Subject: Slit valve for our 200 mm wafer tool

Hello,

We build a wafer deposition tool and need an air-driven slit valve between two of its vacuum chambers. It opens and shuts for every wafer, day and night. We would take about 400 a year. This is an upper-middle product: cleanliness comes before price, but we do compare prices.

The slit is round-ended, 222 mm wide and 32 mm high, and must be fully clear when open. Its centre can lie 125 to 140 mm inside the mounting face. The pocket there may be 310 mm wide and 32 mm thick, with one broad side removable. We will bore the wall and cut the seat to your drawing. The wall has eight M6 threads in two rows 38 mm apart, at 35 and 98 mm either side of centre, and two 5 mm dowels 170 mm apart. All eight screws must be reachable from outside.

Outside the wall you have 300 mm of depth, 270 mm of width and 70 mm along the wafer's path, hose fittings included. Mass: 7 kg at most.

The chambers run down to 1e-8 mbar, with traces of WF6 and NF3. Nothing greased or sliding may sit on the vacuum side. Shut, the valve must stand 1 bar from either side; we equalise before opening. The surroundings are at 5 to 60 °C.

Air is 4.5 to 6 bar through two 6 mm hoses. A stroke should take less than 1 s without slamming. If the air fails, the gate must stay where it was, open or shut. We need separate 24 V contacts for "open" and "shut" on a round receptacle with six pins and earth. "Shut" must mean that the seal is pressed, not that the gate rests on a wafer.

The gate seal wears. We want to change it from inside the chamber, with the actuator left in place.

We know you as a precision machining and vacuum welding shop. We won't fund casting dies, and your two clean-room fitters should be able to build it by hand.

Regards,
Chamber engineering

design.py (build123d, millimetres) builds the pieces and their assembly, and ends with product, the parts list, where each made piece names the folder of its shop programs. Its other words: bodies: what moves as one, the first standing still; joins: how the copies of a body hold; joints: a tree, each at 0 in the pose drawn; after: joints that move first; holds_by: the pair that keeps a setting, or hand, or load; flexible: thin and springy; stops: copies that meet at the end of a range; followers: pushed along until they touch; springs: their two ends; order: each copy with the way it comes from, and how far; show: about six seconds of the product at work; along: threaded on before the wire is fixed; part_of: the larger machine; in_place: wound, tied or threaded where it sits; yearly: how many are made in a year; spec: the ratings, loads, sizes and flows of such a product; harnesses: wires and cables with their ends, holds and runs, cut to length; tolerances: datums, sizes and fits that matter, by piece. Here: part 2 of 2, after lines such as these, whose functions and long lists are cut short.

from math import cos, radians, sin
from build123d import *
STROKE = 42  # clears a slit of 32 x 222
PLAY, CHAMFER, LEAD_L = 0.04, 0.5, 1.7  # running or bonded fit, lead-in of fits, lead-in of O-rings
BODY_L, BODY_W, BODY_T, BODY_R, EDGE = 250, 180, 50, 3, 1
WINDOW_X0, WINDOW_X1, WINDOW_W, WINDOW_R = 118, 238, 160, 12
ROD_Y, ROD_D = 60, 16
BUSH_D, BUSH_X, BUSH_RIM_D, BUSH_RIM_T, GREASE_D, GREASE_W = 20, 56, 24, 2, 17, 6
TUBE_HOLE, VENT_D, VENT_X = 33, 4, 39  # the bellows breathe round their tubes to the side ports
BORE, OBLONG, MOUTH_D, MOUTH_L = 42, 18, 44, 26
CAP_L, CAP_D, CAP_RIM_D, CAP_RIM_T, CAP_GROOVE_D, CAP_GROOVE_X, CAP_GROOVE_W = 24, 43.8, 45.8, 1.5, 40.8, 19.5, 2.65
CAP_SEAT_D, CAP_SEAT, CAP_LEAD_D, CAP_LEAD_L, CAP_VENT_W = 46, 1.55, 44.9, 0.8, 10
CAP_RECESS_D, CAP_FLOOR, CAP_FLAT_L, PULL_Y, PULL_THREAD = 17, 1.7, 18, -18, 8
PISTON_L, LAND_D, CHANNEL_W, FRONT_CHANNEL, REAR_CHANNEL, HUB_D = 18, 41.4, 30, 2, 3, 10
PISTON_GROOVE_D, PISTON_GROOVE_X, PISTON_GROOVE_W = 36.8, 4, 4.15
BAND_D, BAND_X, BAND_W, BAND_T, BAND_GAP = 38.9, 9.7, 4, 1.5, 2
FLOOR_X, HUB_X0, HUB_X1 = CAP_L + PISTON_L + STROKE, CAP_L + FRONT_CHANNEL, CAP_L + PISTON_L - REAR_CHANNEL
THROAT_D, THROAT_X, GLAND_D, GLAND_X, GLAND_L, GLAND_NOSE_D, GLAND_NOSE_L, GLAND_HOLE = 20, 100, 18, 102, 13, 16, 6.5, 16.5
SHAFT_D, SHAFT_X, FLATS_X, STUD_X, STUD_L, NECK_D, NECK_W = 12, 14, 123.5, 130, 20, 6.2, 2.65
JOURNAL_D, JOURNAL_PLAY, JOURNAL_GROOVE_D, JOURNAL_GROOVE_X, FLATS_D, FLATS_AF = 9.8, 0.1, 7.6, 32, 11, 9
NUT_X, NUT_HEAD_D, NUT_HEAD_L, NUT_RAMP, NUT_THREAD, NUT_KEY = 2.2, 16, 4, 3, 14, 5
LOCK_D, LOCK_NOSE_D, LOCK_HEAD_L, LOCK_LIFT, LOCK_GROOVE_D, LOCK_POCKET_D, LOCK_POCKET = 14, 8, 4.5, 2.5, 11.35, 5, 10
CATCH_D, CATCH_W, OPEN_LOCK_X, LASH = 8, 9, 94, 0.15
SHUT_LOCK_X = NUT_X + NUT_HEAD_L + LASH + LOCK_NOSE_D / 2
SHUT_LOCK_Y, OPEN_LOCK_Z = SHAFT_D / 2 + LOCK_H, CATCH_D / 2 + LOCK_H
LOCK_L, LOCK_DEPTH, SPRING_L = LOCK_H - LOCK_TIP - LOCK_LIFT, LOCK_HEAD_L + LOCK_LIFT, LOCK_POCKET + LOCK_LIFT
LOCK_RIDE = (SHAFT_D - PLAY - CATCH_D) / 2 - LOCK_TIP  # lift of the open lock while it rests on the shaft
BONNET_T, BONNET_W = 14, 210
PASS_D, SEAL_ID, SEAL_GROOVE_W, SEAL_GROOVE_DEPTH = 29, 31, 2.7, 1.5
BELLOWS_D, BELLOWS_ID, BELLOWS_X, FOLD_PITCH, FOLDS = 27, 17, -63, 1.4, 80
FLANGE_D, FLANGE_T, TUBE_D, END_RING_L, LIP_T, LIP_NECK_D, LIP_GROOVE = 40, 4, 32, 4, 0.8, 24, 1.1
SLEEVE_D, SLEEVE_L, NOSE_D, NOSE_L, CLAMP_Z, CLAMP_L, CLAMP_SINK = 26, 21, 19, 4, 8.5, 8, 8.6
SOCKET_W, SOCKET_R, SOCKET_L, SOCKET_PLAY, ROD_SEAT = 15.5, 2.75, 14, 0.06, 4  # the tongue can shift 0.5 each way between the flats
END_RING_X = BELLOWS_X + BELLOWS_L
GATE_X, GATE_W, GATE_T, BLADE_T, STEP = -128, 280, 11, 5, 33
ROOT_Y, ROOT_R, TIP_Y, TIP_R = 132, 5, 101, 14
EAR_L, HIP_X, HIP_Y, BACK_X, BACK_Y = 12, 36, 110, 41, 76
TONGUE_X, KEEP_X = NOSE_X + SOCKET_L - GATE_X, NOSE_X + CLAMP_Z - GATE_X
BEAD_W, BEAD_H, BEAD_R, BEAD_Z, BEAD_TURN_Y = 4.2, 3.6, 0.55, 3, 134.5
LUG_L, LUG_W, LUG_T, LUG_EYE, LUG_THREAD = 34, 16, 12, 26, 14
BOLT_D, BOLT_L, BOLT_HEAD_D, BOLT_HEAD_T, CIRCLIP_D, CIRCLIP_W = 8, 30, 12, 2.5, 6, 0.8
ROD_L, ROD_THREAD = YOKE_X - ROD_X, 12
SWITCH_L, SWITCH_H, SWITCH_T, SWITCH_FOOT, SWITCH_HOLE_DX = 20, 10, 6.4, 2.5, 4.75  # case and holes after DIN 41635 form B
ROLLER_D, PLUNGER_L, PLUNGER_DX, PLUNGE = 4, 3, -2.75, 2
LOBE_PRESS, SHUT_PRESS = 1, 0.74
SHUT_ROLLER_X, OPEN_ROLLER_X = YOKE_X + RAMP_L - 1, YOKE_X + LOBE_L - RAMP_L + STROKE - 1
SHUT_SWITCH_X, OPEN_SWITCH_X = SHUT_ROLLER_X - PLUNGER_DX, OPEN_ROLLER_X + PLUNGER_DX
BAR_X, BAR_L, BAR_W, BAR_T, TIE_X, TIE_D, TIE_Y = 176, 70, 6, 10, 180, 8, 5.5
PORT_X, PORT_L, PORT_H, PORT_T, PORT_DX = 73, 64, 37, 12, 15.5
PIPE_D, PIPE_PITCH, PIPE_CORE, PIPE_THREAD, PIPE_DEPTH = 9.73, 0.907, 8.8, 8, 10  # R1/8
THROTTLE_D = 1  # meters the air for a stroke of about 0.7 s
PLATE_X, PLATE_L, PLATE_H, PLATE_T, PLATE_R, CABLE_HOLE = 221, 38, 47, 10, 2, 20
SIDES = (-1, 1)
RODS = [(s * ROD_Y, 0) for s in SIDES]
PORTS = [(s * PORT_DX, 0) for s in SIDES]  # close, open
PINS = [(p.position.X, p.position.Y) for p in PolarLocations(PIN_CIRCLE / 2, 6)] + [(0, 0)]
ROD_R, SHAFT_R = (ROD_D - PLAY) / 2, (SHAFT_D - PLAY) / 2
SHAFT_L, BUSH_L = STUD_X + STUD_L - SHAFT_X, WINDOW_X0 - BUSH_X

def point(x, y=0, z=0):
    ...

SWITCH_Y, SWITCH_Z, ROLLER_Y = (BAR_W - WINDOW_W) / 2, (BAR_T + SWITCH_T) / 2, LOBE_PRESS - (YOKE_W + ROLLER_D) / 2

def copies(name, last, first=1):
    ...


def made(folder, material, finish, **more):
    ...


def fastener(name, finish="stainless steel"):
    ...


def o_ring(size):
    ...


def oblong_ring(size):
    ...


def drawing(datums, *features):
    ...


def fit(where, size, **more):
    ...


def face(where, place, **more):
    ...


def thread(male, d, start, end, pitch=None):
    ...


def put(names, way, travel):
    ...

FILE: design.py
def lock(n, spring, way):
    return [{"group": f"lock pin {n}", "steps": [{"put": [f"Lock pin-{n}"]}, put([f"Lock O-ring-{n}"], way, 10)]},
            *[put(names, way, 25) for names in (
                [f"@lock pin {n}"], [spring], [f"Lock plate-{n}"], copies("Lock screw", 2 * n, 2 * n - 1))]]


ALUMINIUM, STAINLESS, BRONZE = "aluminium 6061-T6", "stainless steel 316L", "phosphor bronze"
HARD_STAINLESS = "stainless steel 17-4PH"  # bar is bought aged to H1025
ELBOW = "push-in swivel elbow R1/8 for 6 mm hose, 10 bar"
RECEPTACLE = "circular flange receptacle, 6 pins and earth, solder cups"
SWITCH = "subminiature roller-plunger limit switch with leads, normally open, 30 V 1 A, trips at 0.6 of 2 mm"
FRONT, REAR, NEAR, FAR, TOP, UNDER = [-1, 0, 0], [1, 0, 0], [0, -1, 0], [0, 1, 0], [0, 0, 1], [0, 0, -1]
LEAD_Y, LOOP_W, LOOP_Z = SWITCH_Y + 1, 10, 19  # the leads' spare length lies along the wall, clear of the yoke
LOOP = [point(PLATE_X + x, LEAD_Y, z) for x, z in ((LOOP_W, LOOP_Z), (LOOP_W, -LOOP_Z), (-2, -LOOP_Z), (-2, 0))]
IN_CHAMBER = ["Gate-1", "Gate seal-1", "Bonnet-1", *[copy for name in (
    "Gate pad", "Gate clip", "Gate screw", "Anvil screw", "Rod sleeve", "Bellows", "Bellows ring", "Bellows flange") for copy in copies(name, 2)]]
UNLOCKED = {"shut lock": LOCK_LIFT}

product = {
    "name": "Pneumatic slit valve insert",
    "yearly": 400,
    "part_of": "wafer transfer chamber",
    "pieces": {
        "Body": made("body", ALUMINIUM, "#222222 anodised"),
        "Bonnet": made("bonnet", ALUMINIUM, "aluminium"),
        "Gate": made("gate", ALUMINIUM, "aluminium"),
        "Gate seal": made("gate_seal", "rubber FKM", "black rubber"),
        "Gate pad": made("gate_pad", "PEEK", "#b8a888 plastic"),
        "Gate clip": made("gate_clip", "stainless spring steel 301", "stainless steel", flexible=True),
        "Rod sleeve": made("rod_sleeve", STAINLESS, "stainless steel"),
        "Gate rod": made("gate_rod", HARD_STAINLESS, "stainless steel"),
        "Bellows": made("bellows", HARD_STAINLESS, "stainless steel"),
        "Bellows ring": made("bellows_ring", STAINLESS, "stainless steel"),
        "Bellows flange": made("bellows_flange", STAINLESS, "stainless steel"),
        "Bush": made("bush", BRONZE, "bronze"),
        "Gland": made("gland", BRONZE, "bronze"),
        "Cylinder cap": made("cylinder_cap", ALUMINIUM, "#6b6b60 anodised"),
        "Piston": made("piston", ALUMINIUM, "#6b6b60 anodised"),
        "Piston shaft": made("piston_shaft", HARD_STAINLESS, "stainless steel", threads=[
            thread(True, 8, [0, 0, 0], [0, 0, HUB_X0 - SHAFT_X - NECK_W]),
            thread(True, 8, [0, 0, SHAFT_L - STUD_L + NECK_W], [0, 0, SHAFT_L])]),
        "Piston nut": made("piston_nut", HARD_STAINLESS, "stainless steel", threads=[
            thread(False, 8, [0, 0, HUB_X0 - NUT_X], [0, 0, HUB_X0 - NUT_X - NUT_THREAD])]),  # with thread lock
        "Lock pin": made("lock_pin", HARD_STAINLESS, "stainless steel"),
        "Shut lock spring": made("shut_lock_spring", "stainless steel 304", "stainless steel"),
        "Open lock spring": made("open_lock_spring", "stainless steel 304", "stainless steel"),
        "Lock plate": made("lock_plate", "stainless steel 304", "stainless steel"),
        "Lug": made("lug", "stainless steel 304", "stainless steel", threads=[thread(False, 8, [0, 0, 0], [LUG_THREAD, 0, 0])]),
        "Coupling bolt": made("coupling_bolt", STAINLESS, "stainless steel"),
        "Yoke": made("yoke", ALUMINIUM, "#6b6b60 anodised"),
        "Switch bar": made("switch_bar", ALUMINIUM, "aluminium"),
        "Port plate": made("port_plate", ALUMINIUM, "#6b6b60 anodised"),
        "Connector plate": made("connector_plate", ALUMINIUM, "#222222 anodised"),
        "Cover": made("cover", "aluminium 5052-H32", "aluminium"),
        "Bonnet screw": fastener("ISO4762 M5x20"),
        "Side screw": fastener("ISO4762 M5x10"),  # with thread lock
        "Rod screw": fastener("ISO4762 M6x30"),  # with thread lock
        "Switch screw": fastener("ISO4762 M2x12"),  # with thread lock
        "Gate screw": fastener("ISO4026 M8x8, silver-plated, with a polyimide locking pellet", "silver"),  # 5 Nm
        "Anvil screw": fastener("ISO4026 M8x8"),  # set level with the socket's lower flat and laser-tacked
        "Lock screw": fastener("ISO7380 M3x8"),  # with thread lock
        "Dowel": fastener("ISO2338 5x14"),
        "Airway plug": fastener("ISO4026 M5x6"),  # sealed and locked by anaerobic sealant
        "Plate screw": fastener("ISO7045 M3x16"),
        "Receptacle screw": fastener("ISO7045 M3x12"),
        "Cover screw": fastener("ISO7380 M3x8"),
        "Lock nut": fastener("ISO4035 M8"),
        "Spacer ring": fastener("ISO7089 M8"),
        "Circlip": {"bought": "DIN6799 6"},
        "Gland clip": {**fastener("circlip DIN 471 for a 16 shaft"), "material": "stainless spring steel 301", "flexible": True},
        "Flange O-ring": o_ring("30x2"),  # these four are stretched 3% and cling to their grooves
        "Bonnet O-ring": o_ring("30x2"),
        "Shaft O-ring": o_ring("11.8x1.8"),
        "Gland O-ring": o_ring("15.5x1.5"),
        "Cap O-ring": oblong_ring("52 x 2"),
        "Piston O-ring": oblong_ring("48 x 3"),
        "Guide band": {"bought": "piston guide tape 4 x 1.5, 160 long", "material": "PTFE", "finish": "#6b4a2b plastic", "flexible": True},
        "Neck O-ring": o_ring("7.5x1.5"),
        "Lock O-ring": o_ring("11.2x1.5"),
        "Port O-ring": oblong_ring("24 x 1.5"),  # a little longer than its recess, so it hugs the wall
        "Elbow stud": {"bought": ELBOW, "material": "brass", "finish": "brass", "grams": 10,
                       "threads": [thread(True, PIPE_D, [0, 0, 1], [0, 0, -6], PIPE_PITCH)]},
        "Elbow": {"bought": ELBOW, "material": "PBT", "finish": "black plastic", "grams": 5},
        "Release collar": {"bought": ELBOW, "material": "acetal (POM)", "finish": "#c0281e plastic", "grams": 0.4},
        "Receptacle": {"bought": RECEPTACLE, "material": "PA6", "finish": "black plastic", "grams": 12},
        "Contact pin": {"bought": RECEPTACLE, "material": "brass", "finish": "chrome", "grams": 0.4},
        "Switch": {"bought": SWITCH, "material": "PBT", "finish": "black plastic", "grams": 3},
        "Switch plunger": {"bought": SWITCH, "material": "acetal (POM)", "finish": "white plastic", "grams": 0.2},
        "Tie saddle": {"bought": "cable tie saddle 22 x 14 for an M3 screw", "material": "PA6", "finish": "#d8dcc0 plastic", "grams": 2},
    },
    "bodies": {
        "frame": ["Body-1"],
        "gate": ["Gate-1", "Gate seal-1", "Yoke-1", "Coupling bolt-1", "Circlip-1", "Lug-1", "Lock nut-1", "Piston shaft-1",
                 "Piston-1", "Piston nut-1", "Piston O-ring-1", "Guide band-1", "Neck O-ring-1", *[copy for name in (
                     "Gate pad", "Gate clip", "Gate screw", "Anvil screw", "Rod sleeve", "Gate rod", "Rod screw", "Spacer ring")
                     for copy in copies(name, 2)]],
        "shut pin": ["Lock pin-1", "Lock O-ring-1"],
        "open pin": ["Lock pin-2", "Lock O-ring-2"],
        "shut plunger": ["Switch plunger-1"],
        "open plunger": ["Switch plunger-2"],
    },
    "joins": [
        ["Gate seal-1", "Gate-1", "overmould"],  # vulcanised to the gate, 60 Shore A
        *[[name, "Gate-1", "press"] for name in copies("Gate pad", 2)],
        *[[name, "Body-1", "press"] for name in copies("Dowel", 2)],
        *[[name, "Body-1", "glue"] for name in copies("Bush", 2)],  # retaining compound, so the reamed bore keeps its size
        *[[f"{a}-{n}", f"{b}-{n}", "weld"] for n in (1, 2)  # laser welds, the rod's 2 deep
          for a, b in (("Gate rod", "Rod sleeve"), ("Gate clip", "Rod sleeve"), ("Anvil screw", "Rod sleeve"),
                       ("Bellows", "Bellows ring"), ("Bellows ring", "Bellows flange"))],
    ],
    "joints": [
        {"name": "stroke", "type": "slide", "on": "frame", "moves": "gate", "at": point(FLOOR_X), "axis": REAR,
         "range": [0, STROKE], "after": UNLOCKED, "holds_by": ["Lock pin-1", "Piston nut-1"]},
        # 1.2 bar lifts a lock pin, while the throttled exhaust still holds the piston home and keeps the other pin up.
        # Without air the shut seal keeps 0.4 of squeeze; as on any end-lock cylinder, air returns first to the side that it left
        {"name": "shut lock", "type": "slide", "on": "frame", "moves": "shut pin", "at": point(SHUT_LOCK_X, SHUT_LOCK_Y),
         "axis": FAR, "range": [0, LOCK_LIFT], "holds_by": "load"},
        {"name": "open lock", "type": "slide", "on": "frame", "moves": "open pin", "at": point(OPEN_LOCK_X, 0, OPEN_LOCK_Z),
         "axis": TOP, "range": [-LOCK_RIDE, LOCK_LIFT - LOCK_RIDE], "after": {**UNLOCKED, "stroke": STROKE}, "holds_by": "load"},
        # Each plunger is part of its bought switch, whose own spring returns it
        {"name": "shut signal", "type": "slide", "on": "frame", "moves": "shut plunger",
         "at": point(SHUT_ROLLER_X, ROLLER_Y, SWITCH_Z), "axis": FAR, "range": [SHUT_PRESS - PLUNGE, SHUT_PRESS]},
        {"name": "open signal", "type": "slide", "on": "frame", "moves": "open plunger",
         "at": point(OPEN_ROLLER_X, ROLLER_Y, SWITCH_Z), "axis": FAR, "range": [-PLUNGE, 0]},
    ],
    # The stop at 0 limits the squeeze: the shaft is turned in the lug until the seal meets the chamber's seat 0.6 before it
    "stops": [{"joint": "stroke", "at": 0, "between": ["Piston-1", "Cylinder cap-1"]},
              {"joint": "stroke", "at": STROKE, "between": ["Piston-1", "Body-1"]},
              {"joint": "shut lock", "at": 0, "between": ["Lock pin-1", "Cylinder cap-1"]},
              {"joint": "shut lock", "at": LOCK_LIFT, "between": ["Lock pin-1", "Lock plate-1"]},
              {"joint": "open lock", "at": -LOCK_RIDE, "between": ["Lock pin-2", "Body-1"]},
              {"joint": "open lock", "at": LOCK_LIFT - LOCK_RIDE, "between": ["Lock pin-2", "Lock plate-2"]}],
    "followers": [{"joint": "shut signal", "between": ["Switch plunger-1", "Yoke-1"], "toward": 1},
                  {"joint": "open signal", "between": ["Switch plunger-2", "Yoke-1"], "toward": 1}],
    "springs": [
        # Each bellows is a seal with a small spring rate; its moving end is welded to the lip of its rod sleeve
        *[{"copy": f"Bellows-{n}", "from": ["frame", point(END_RING_X, y)], "to": ["gate", point(BELLOWS_X, y)]}
          for n, (y, _) in enumerate(RODS, 1)],
        {"copy": "Shut lock spring-1", "from": ["frame", point(SHUT_LOCK_X, SHUT_LOCK_Y)],
         "to": ["shut pin", point(SHUT_LOCK_X, SHUT_LOCK_Y - SPRING_L)]},
        {"copy": "Open lock spring-1", "from": ["frame", point(OPEN_LOCK_X, 0, OPEN_LOCK_Z)],
         "to": ["open pin", point(OPEN_LOCK_X, 0, OPEN_LOCK_Z - SPRING_L + LOCK_RIDE)]}],
    # The leads are long enough to be soldered with the receptacle held 45 off its plate
    "harnesses": [{
        "name": "Position signals", "after": "Plate screw-5",
        "ends": {
            "shut": {"on": "Switch-1", "by": "lead", "at": point(SHUT_SWITCH_X + SWITCH_L / 2, LEAD_Y, SWITCH_Z), "out": REAR, "row": FAR},
            "open": {"on": "Switch-2", "by": "lead", "at": point(OPEN_SWITCH_X - SWITCH_L / 2, LEAD_Y, SWITCH_Z), "out": FRONT, "row": FAR},
            "tool": {"on": "Receptacle-1", "by": "solder", "at": point(PLATE_X, -BODY_W / 2), "out": FAR,
                     "pins": {str(n): point(PLATE_X + x, -BODY_W / 2, z) for n, (x, z) in enumerate(PINS[:4], 1)}}},
        "holds": {"tie": {"tie": "Switch bar-1", "at": point(TIE_X, SWITCH_Y, BAR_T / 2 + 1.5), "along": REAR},
                  "wall": {"by": "glue", "on": "Body-1", "at": point(PLATE_X - LOOP_W, 2 - WINDOW_W / 2, LOOP_Z), "along": REAR}},
        "runs": [["shut", 11, "tie"], *[[start, 39, point(OPEN_SWITCH_X - SWITCH_L / 2, SWITCH_Y, LOOP_Z), "wall"] for start in ("tie", "open")],
                 {"via": ["wall", 96, *LOOP, "tool"], "dressed": True}],
        "wires": [["OPEN_COM", "open.1", "tool.1", "AWG24 black", 0.1], ["OPEN_NO", "open.2", "tool.2", "AWG24 blue", 0.1],
                  ["SHUT_COM", "shut.1", "tool.3", "AWG24 brown", 0.1], ["SHUT_NO", "shut.2", "tool.4", "AWG24 white", 0.1]],
    }],
    "order": [
        {"put": ["Body-1"]},
        put(["Airway plug-1"], UNDER, 10),
        put(["Airway plug-2"], FRONT, 10),
        put(copies("Dowel", 2), FRONT, 15),
        put(copies("Bush", 2), FRONT, 125),
        # Bushes, cylinder, locks and their rings get PFPE grease. Rings and band are stretched or folded into their grooves
        {"group": "gland", "steps": [{"put": ["Gland-1"]}, put(["Shaft O-ring-1"], FRONT, 15), put(["Gland O-ring-1"], FRONT, 10)]},
        put(["@gland"], FRONT, 130),
        {"put": ["Gland clip-1"], "path": [[10, 0, 0], [0, 0, 40]]},
        {"group": "piston", "steps": [
            {"put": ["Piston shaft-1"]}, put(["Neck O-ring-1"], FRONT, 25), put(["Piston-1"], FRONT, 35), put(["Piston nut-1"], FRONT, 20),
            {"put": ["Guide band-1"], "in_place": "wound"}, put(["Piston O-ring-1"], FRONT, 35),
            put(["Cylinder cap-1"], FRONT, 30), put(["Cap O-ring-1"], FRONT, 30),
            *lock(1, "Shut lock spring-1", FAR)]},
        put(["@piston"], FRONT, 160),
        *lock(2, "Open lock spring-1", TOP),
        {"put": ["Lock nut-1"], "path": [[25, 0, 0], [0, 0, 40]]},
        {"put": ["Lug-1"], "path": [[25, 0, 0], [0, 0, 40]]},
        *[{"group": f"bellows unit {n}", "steps": [
            {"put": [f"Rod sleeve-{n}"]}, put([f"Gate rod-{n}"], REAR, 10), put([f"Anvil screw-{n}"], UNDER, 15),
            put([f"Gate clip-{n}"], FRONT, 10), put([f"Bellows-{n}"], REAR, ROD_L), put([f"Bellows ring-{n}"], REAR, ROD_L),
            put([f"Bellows flange-{n}"], REAR, ROD_L)]} for n in (1, 2)],
        put(["@bellows unit 1"], FRONT, 165),
        put(["@bellows unit 2"], FRONT, 165),
        {"group": "bonnet", "steps": [{"put": ["Bonnet-1"]}, put(copies("Flange O-ring", 2), REAR, 10),
                                      put(copies("Bonnet O-ring", 2), FRONT, 10)]},
        put(["@bonnet"], FRONT, 105),
        # The gate goes on first and keys the rods, so that no screw twists a bellows. Its seal is moulded in place
        {"group": "gate", "steps": [{"put": ["Gate-1"]}, put(["Gate seal-1"], FRONT, 40), put(copies("Gate pad", 2), UNDER, 10)]},
        put(["@gate"], FRONT, 30),
        put(copies("Gate screw", 2), TOP, 15),  # tightened with the gate shut, once its flanks have centred it on the seat
        put(copies("Bonnet screw", 8), FRONT, 105),
        {"put": ["Yoke-1"], "path": [[25, 0, 0], [0, 0, 45]]},
        {"put": copies("Spacer ring", 2), "path": [[25, 0, 0], [0, 0, 40]]},
        put(["Coupling bolt-1"], TOP, 45),
        {"put": ["Circlip-1"], "path": [[-12, 0, 0], [0, 0, -20]]},
        {"put": copies("Rod screw", 2), "path": [[35, 0, 0], [0, 0, 40]]},  # once the bolt has centred the yoke
        {"group": "switches", "steps": [
            {"put": ["Switch bar-1"]}, put(["Switch-1", "Switch plunger-1"], TOP, 10), put(["Switch-2", "Switch plunger-2"], TOP, 10),
            put(copies("Switch screw", 4), TOP, 25)]},
        put(["@switches"], TOP, 40),
        put(copies("Side screw", 2), NEAR, 20),
        put(["Connector plate-1"], NEAR, 10),
        put(copies("Plate screw", 8, 5), NEAR, 20),
        put(["Receptacle-1", *copies("Contact pin", 7)], NEAR, 15),
        put(copies("Receptacle screw", 2), NEAR, 30),
        put(copies("Port O-ring", 2), NEAR, 10),
        put(["Port plate-1"], NEAR, 10),
        put(copies("Plate screw", 4), NEAR, 20),
        *[put([f"Elbow stud-{n}", f"Elbow-{n}", f"Release collar-{n}"], NEAR, 40) for n in (1, 2)],
        put(["Cover-1"], UNDER, 10),
        put(copies("Cover screw", 4), UNDER, 10),
        put(["Cover-2"], TOP, 10),
        put(copies("Tie saddle", 4), TOP, 10),
        put(copies("Cover screw", 8, 5), TOP, 20),
    ],
    "show": [{"move": {joint: to}, "seconds": 2 if joint == "stroke" else 0.4} for joint, to in (
        ("shut lock", LOCK_LIFT), ("open lock", LOCK_LIFT - LOCK_RIDE), ("stroke", STROKE), ("open lock", -LOCK_RIDE),
        ("open lock", LOCK_LIFT - LOCK_RIDE), ("stroke", 0), ("shut lock", 0))],
    # Sizes hold after coating. Tongues, sleeves and rods keep the seal's two ends level within 0.13 at worst
    "tolerances": {
        "Body": drawing([[0, BODY_W / 2 - 5, 10], [FLOOR_X, -ROD_Y, 0]], face([CAP_SEAT, 0, CAP_RIM_D / 2], 0.02),
                        *[face([VENT_X, 0, s * BORE / 2], 0.03, ra=0.4) for s in SIDES],
                        *[fit([VENT_X, s * (BORE + OBLONG) / 2, 0], "H9", ra=0.4) for s in SIDES],
                        *[fit([FLOOR_X, y, BUSH_D / 2], "H7", position=0.03) for y, _ in RODS],
                        fit([GLAND_X + GLAND_L / 2, 0, GLAND_D / 2], "H8", ra=0.8),
                        fit([OPEN_LOCK_X + LOCK_D / 2, 0, OPEN_LOCK_Z - LOCK_LIFT], "H8", ra=0.4)),
        "Bonnet": drawing([[0, 0, 0]], face([-BONNET_T, 0, 0], 0.03, ra=0.8),
                          *[face([-FLANGE_T, y, FLANGE_D / 2 - 1], 0.02) for y, _ in RODS],
                          *[face([x, y, (SEAL_ID + SEAL_GROOVE_W) / 2], 0.03, ra=0.8)
                            for x in (SEAL_GROOVE_DEPTH - BONNET_T, -FLANGE_T - SEAL_GROOVE_DEPTH) for y, _ in RODS]),
        "Bellows flange": drawing([[FLANGE_D / 2 - 2, 0, FLANGE_T]], face([FLANGE_D / 2 - 2, 0, 0], 0.02, ra=0.8)),
        "Gate": drawing([[HIP_X / 2, 0, -GATE_T / 2], [0, 0, -BEAD_Z]], face([HIP_X / 2, 0, GATE_T / 2], 0.02),
                        face([-STEP, 0, BEAD_Z], 0.03), *[face([-STEP / 2, s * (ROOT_Y + TIP_Y) / 2, BEAD_Z], 0.03) for s in SIDES],
                        *[face([x, y, z], 0.02) for x, z in ((TONGUE_X, 0), (TONGUE_X - 1, GATE_T / 2)) for y, _ in RODS]),
        "Rod sleeve": drawing([[0, 0, SLEEVE_L - ROD_SEAT]], face([0, 0, SOCKET_L], 0.02), fit([ROD_D / 2, 0, SLEEVE_L - 2], "H7"),
                              *[face([s * (GATE_T + SOCKET_PLAY) / 2, 0, 2], 0.015) for s in SIDES]),
        "Gate rod": drawing([[0, 0, 0]], face([ROD_R - 2, 0, ROD_L], 0.025), fit([ROD_R, 0, ROD_L / 2], "h6", ra=0.2)),
        "Bush": drawing([[ROD_D / 2, 0, BUSH_L / 4]], fit([(BUSH_D - PLAY) / 2, 0, BUSH_L / 2], "h7", position=0.02),
                        *[fit([ROD_D / 2, 0, n * BUSH_L / 4], "H7", ra=0.8) for n in (1, 3)]),
        "Gland": drawing([[SHAFT_D / 2, 0, 2]], fit([(GLAND_D - PLAY) / 2, 0, GLAND_L / 2], "h7", position=0.02),
                         *[fit([SHAFT_D / 2, 0, z], "H7", ra=0.8) for z in (2, GLAND_L)]),
        "Piston shaft": drawing([[JOURNAL_D / 2 - 1, 0, HUB_X0 - SHAFT_X]], fit([SHAFT_R, 0, SHAFT_L / 2], "h6", ra=0.2)),
        "Piston": drawing([[0, 0, CHANNEL_W / 2 + 2]], face([FRONT_CHANNEL, HUB_D, 0], 0.02),
                          *[face([x + 2, 0, s * d / 2], 0.025) for x, d in ((PISTON_GROOVE_X, PISTON_GROOVE_D), (BAND_X, BAND_D)) for s in SIDES]),
        "Piston nut": drawing([[SHAFT_D / 2 - 1, 0, HUB_X0 - NUT_X]], face([NUT_HEAD_D / 2 - 1, 0, NUT_HEAD_L], 0.02)),
        "Cylinder cap": drawing([[0, 0, 0]], face([CAP_RIM_T, 0, (CAP_D + CAP_RIM_D) / 4], 0.02), face([CAP_L, PULL_Y, 0], 0.02),
                                fit([SHUT_LOCK_X + LOCK_D / 2, SHUT_LOCK_Y - LOCK_LIFT, 0], "H8", ra=0.4),
                                fit([SHUT_LOCK_X + LOCK_NOSE_D / 2, SHUT_LOCK_Y - LOCK_DEPTH - 2, 0], "H8", position=0.05)),
        "Lock pin": drawing([[LOCK_D / 2 - 1, 0, 0]], fit([(LOCK_NOSE_D - PLAY) / 2, 0, -LOCK_POCKET], "h7")),
        "Coupling bolt": drawing([[BOLT_D / 2 + 1, 0, 0]], fit([(BOLT_D - PLAY) / 2, 0, -BOLT_L / 2], "h8")),
    },
    "spec": {
        # Slit and seat are the chamber's, and the seal shuts them; the ports are Rp1/8 for R1/8 studs
        "mates": [["Gate seal-1", "slit 200 low"], ["Bonnet-1", "chamber face with eight 6.6 holes"],
                  *[["Port plate-1", "G1/8", point(PORT_X + x, -BODY_W / 2 - PORT_T), NEAR] for x, _ in PORTS]],
        "vacuum": IN_CHAMBER, "wetted": IN_CHAMBER, "meets": ["WF6", "NF3"],
        "mbar": 1e-8, "bar": 6, "wafer": 200, "range_c": [5, 60], "celsius": [5, 60], "volts": 24, "grams": 5500,
        "work": [{"drive": "stroke", "by": "fluid", "out": "stroke", "travel": STROKE, "newtons": 910, "rated": 1220}],
        "loads": [{"joint": "stroke", "newtons": 1300}, {"on": "Gate-1", "newtons": 1300, "way": REAR}, {"in": "Body-1", "bar": 6},
                  {"on": "Gate-1", "newtons": 700, "way": TOP, "at": point(GATE_X - STEP / 2, 0, GATE_T / 2 - BLADE_T)}],  # 1 bar on the slit
        "flows": [{"of": "air", "bar": 6, "bore": THROTTLE_D, "in": point(PORT_X - PORT_DX, -BODY_W / 2 - PORT_T), "out": point(FLOOR_X - 2, -16)},
                  {"of": "air", "bar": 6, "bore": THROTTLE_D, "in": point(PORT_X + PORT_DX, -BODY_W / 2 - PORT_T), "out": point(CAP_L + 1, -16)}],
    },
}
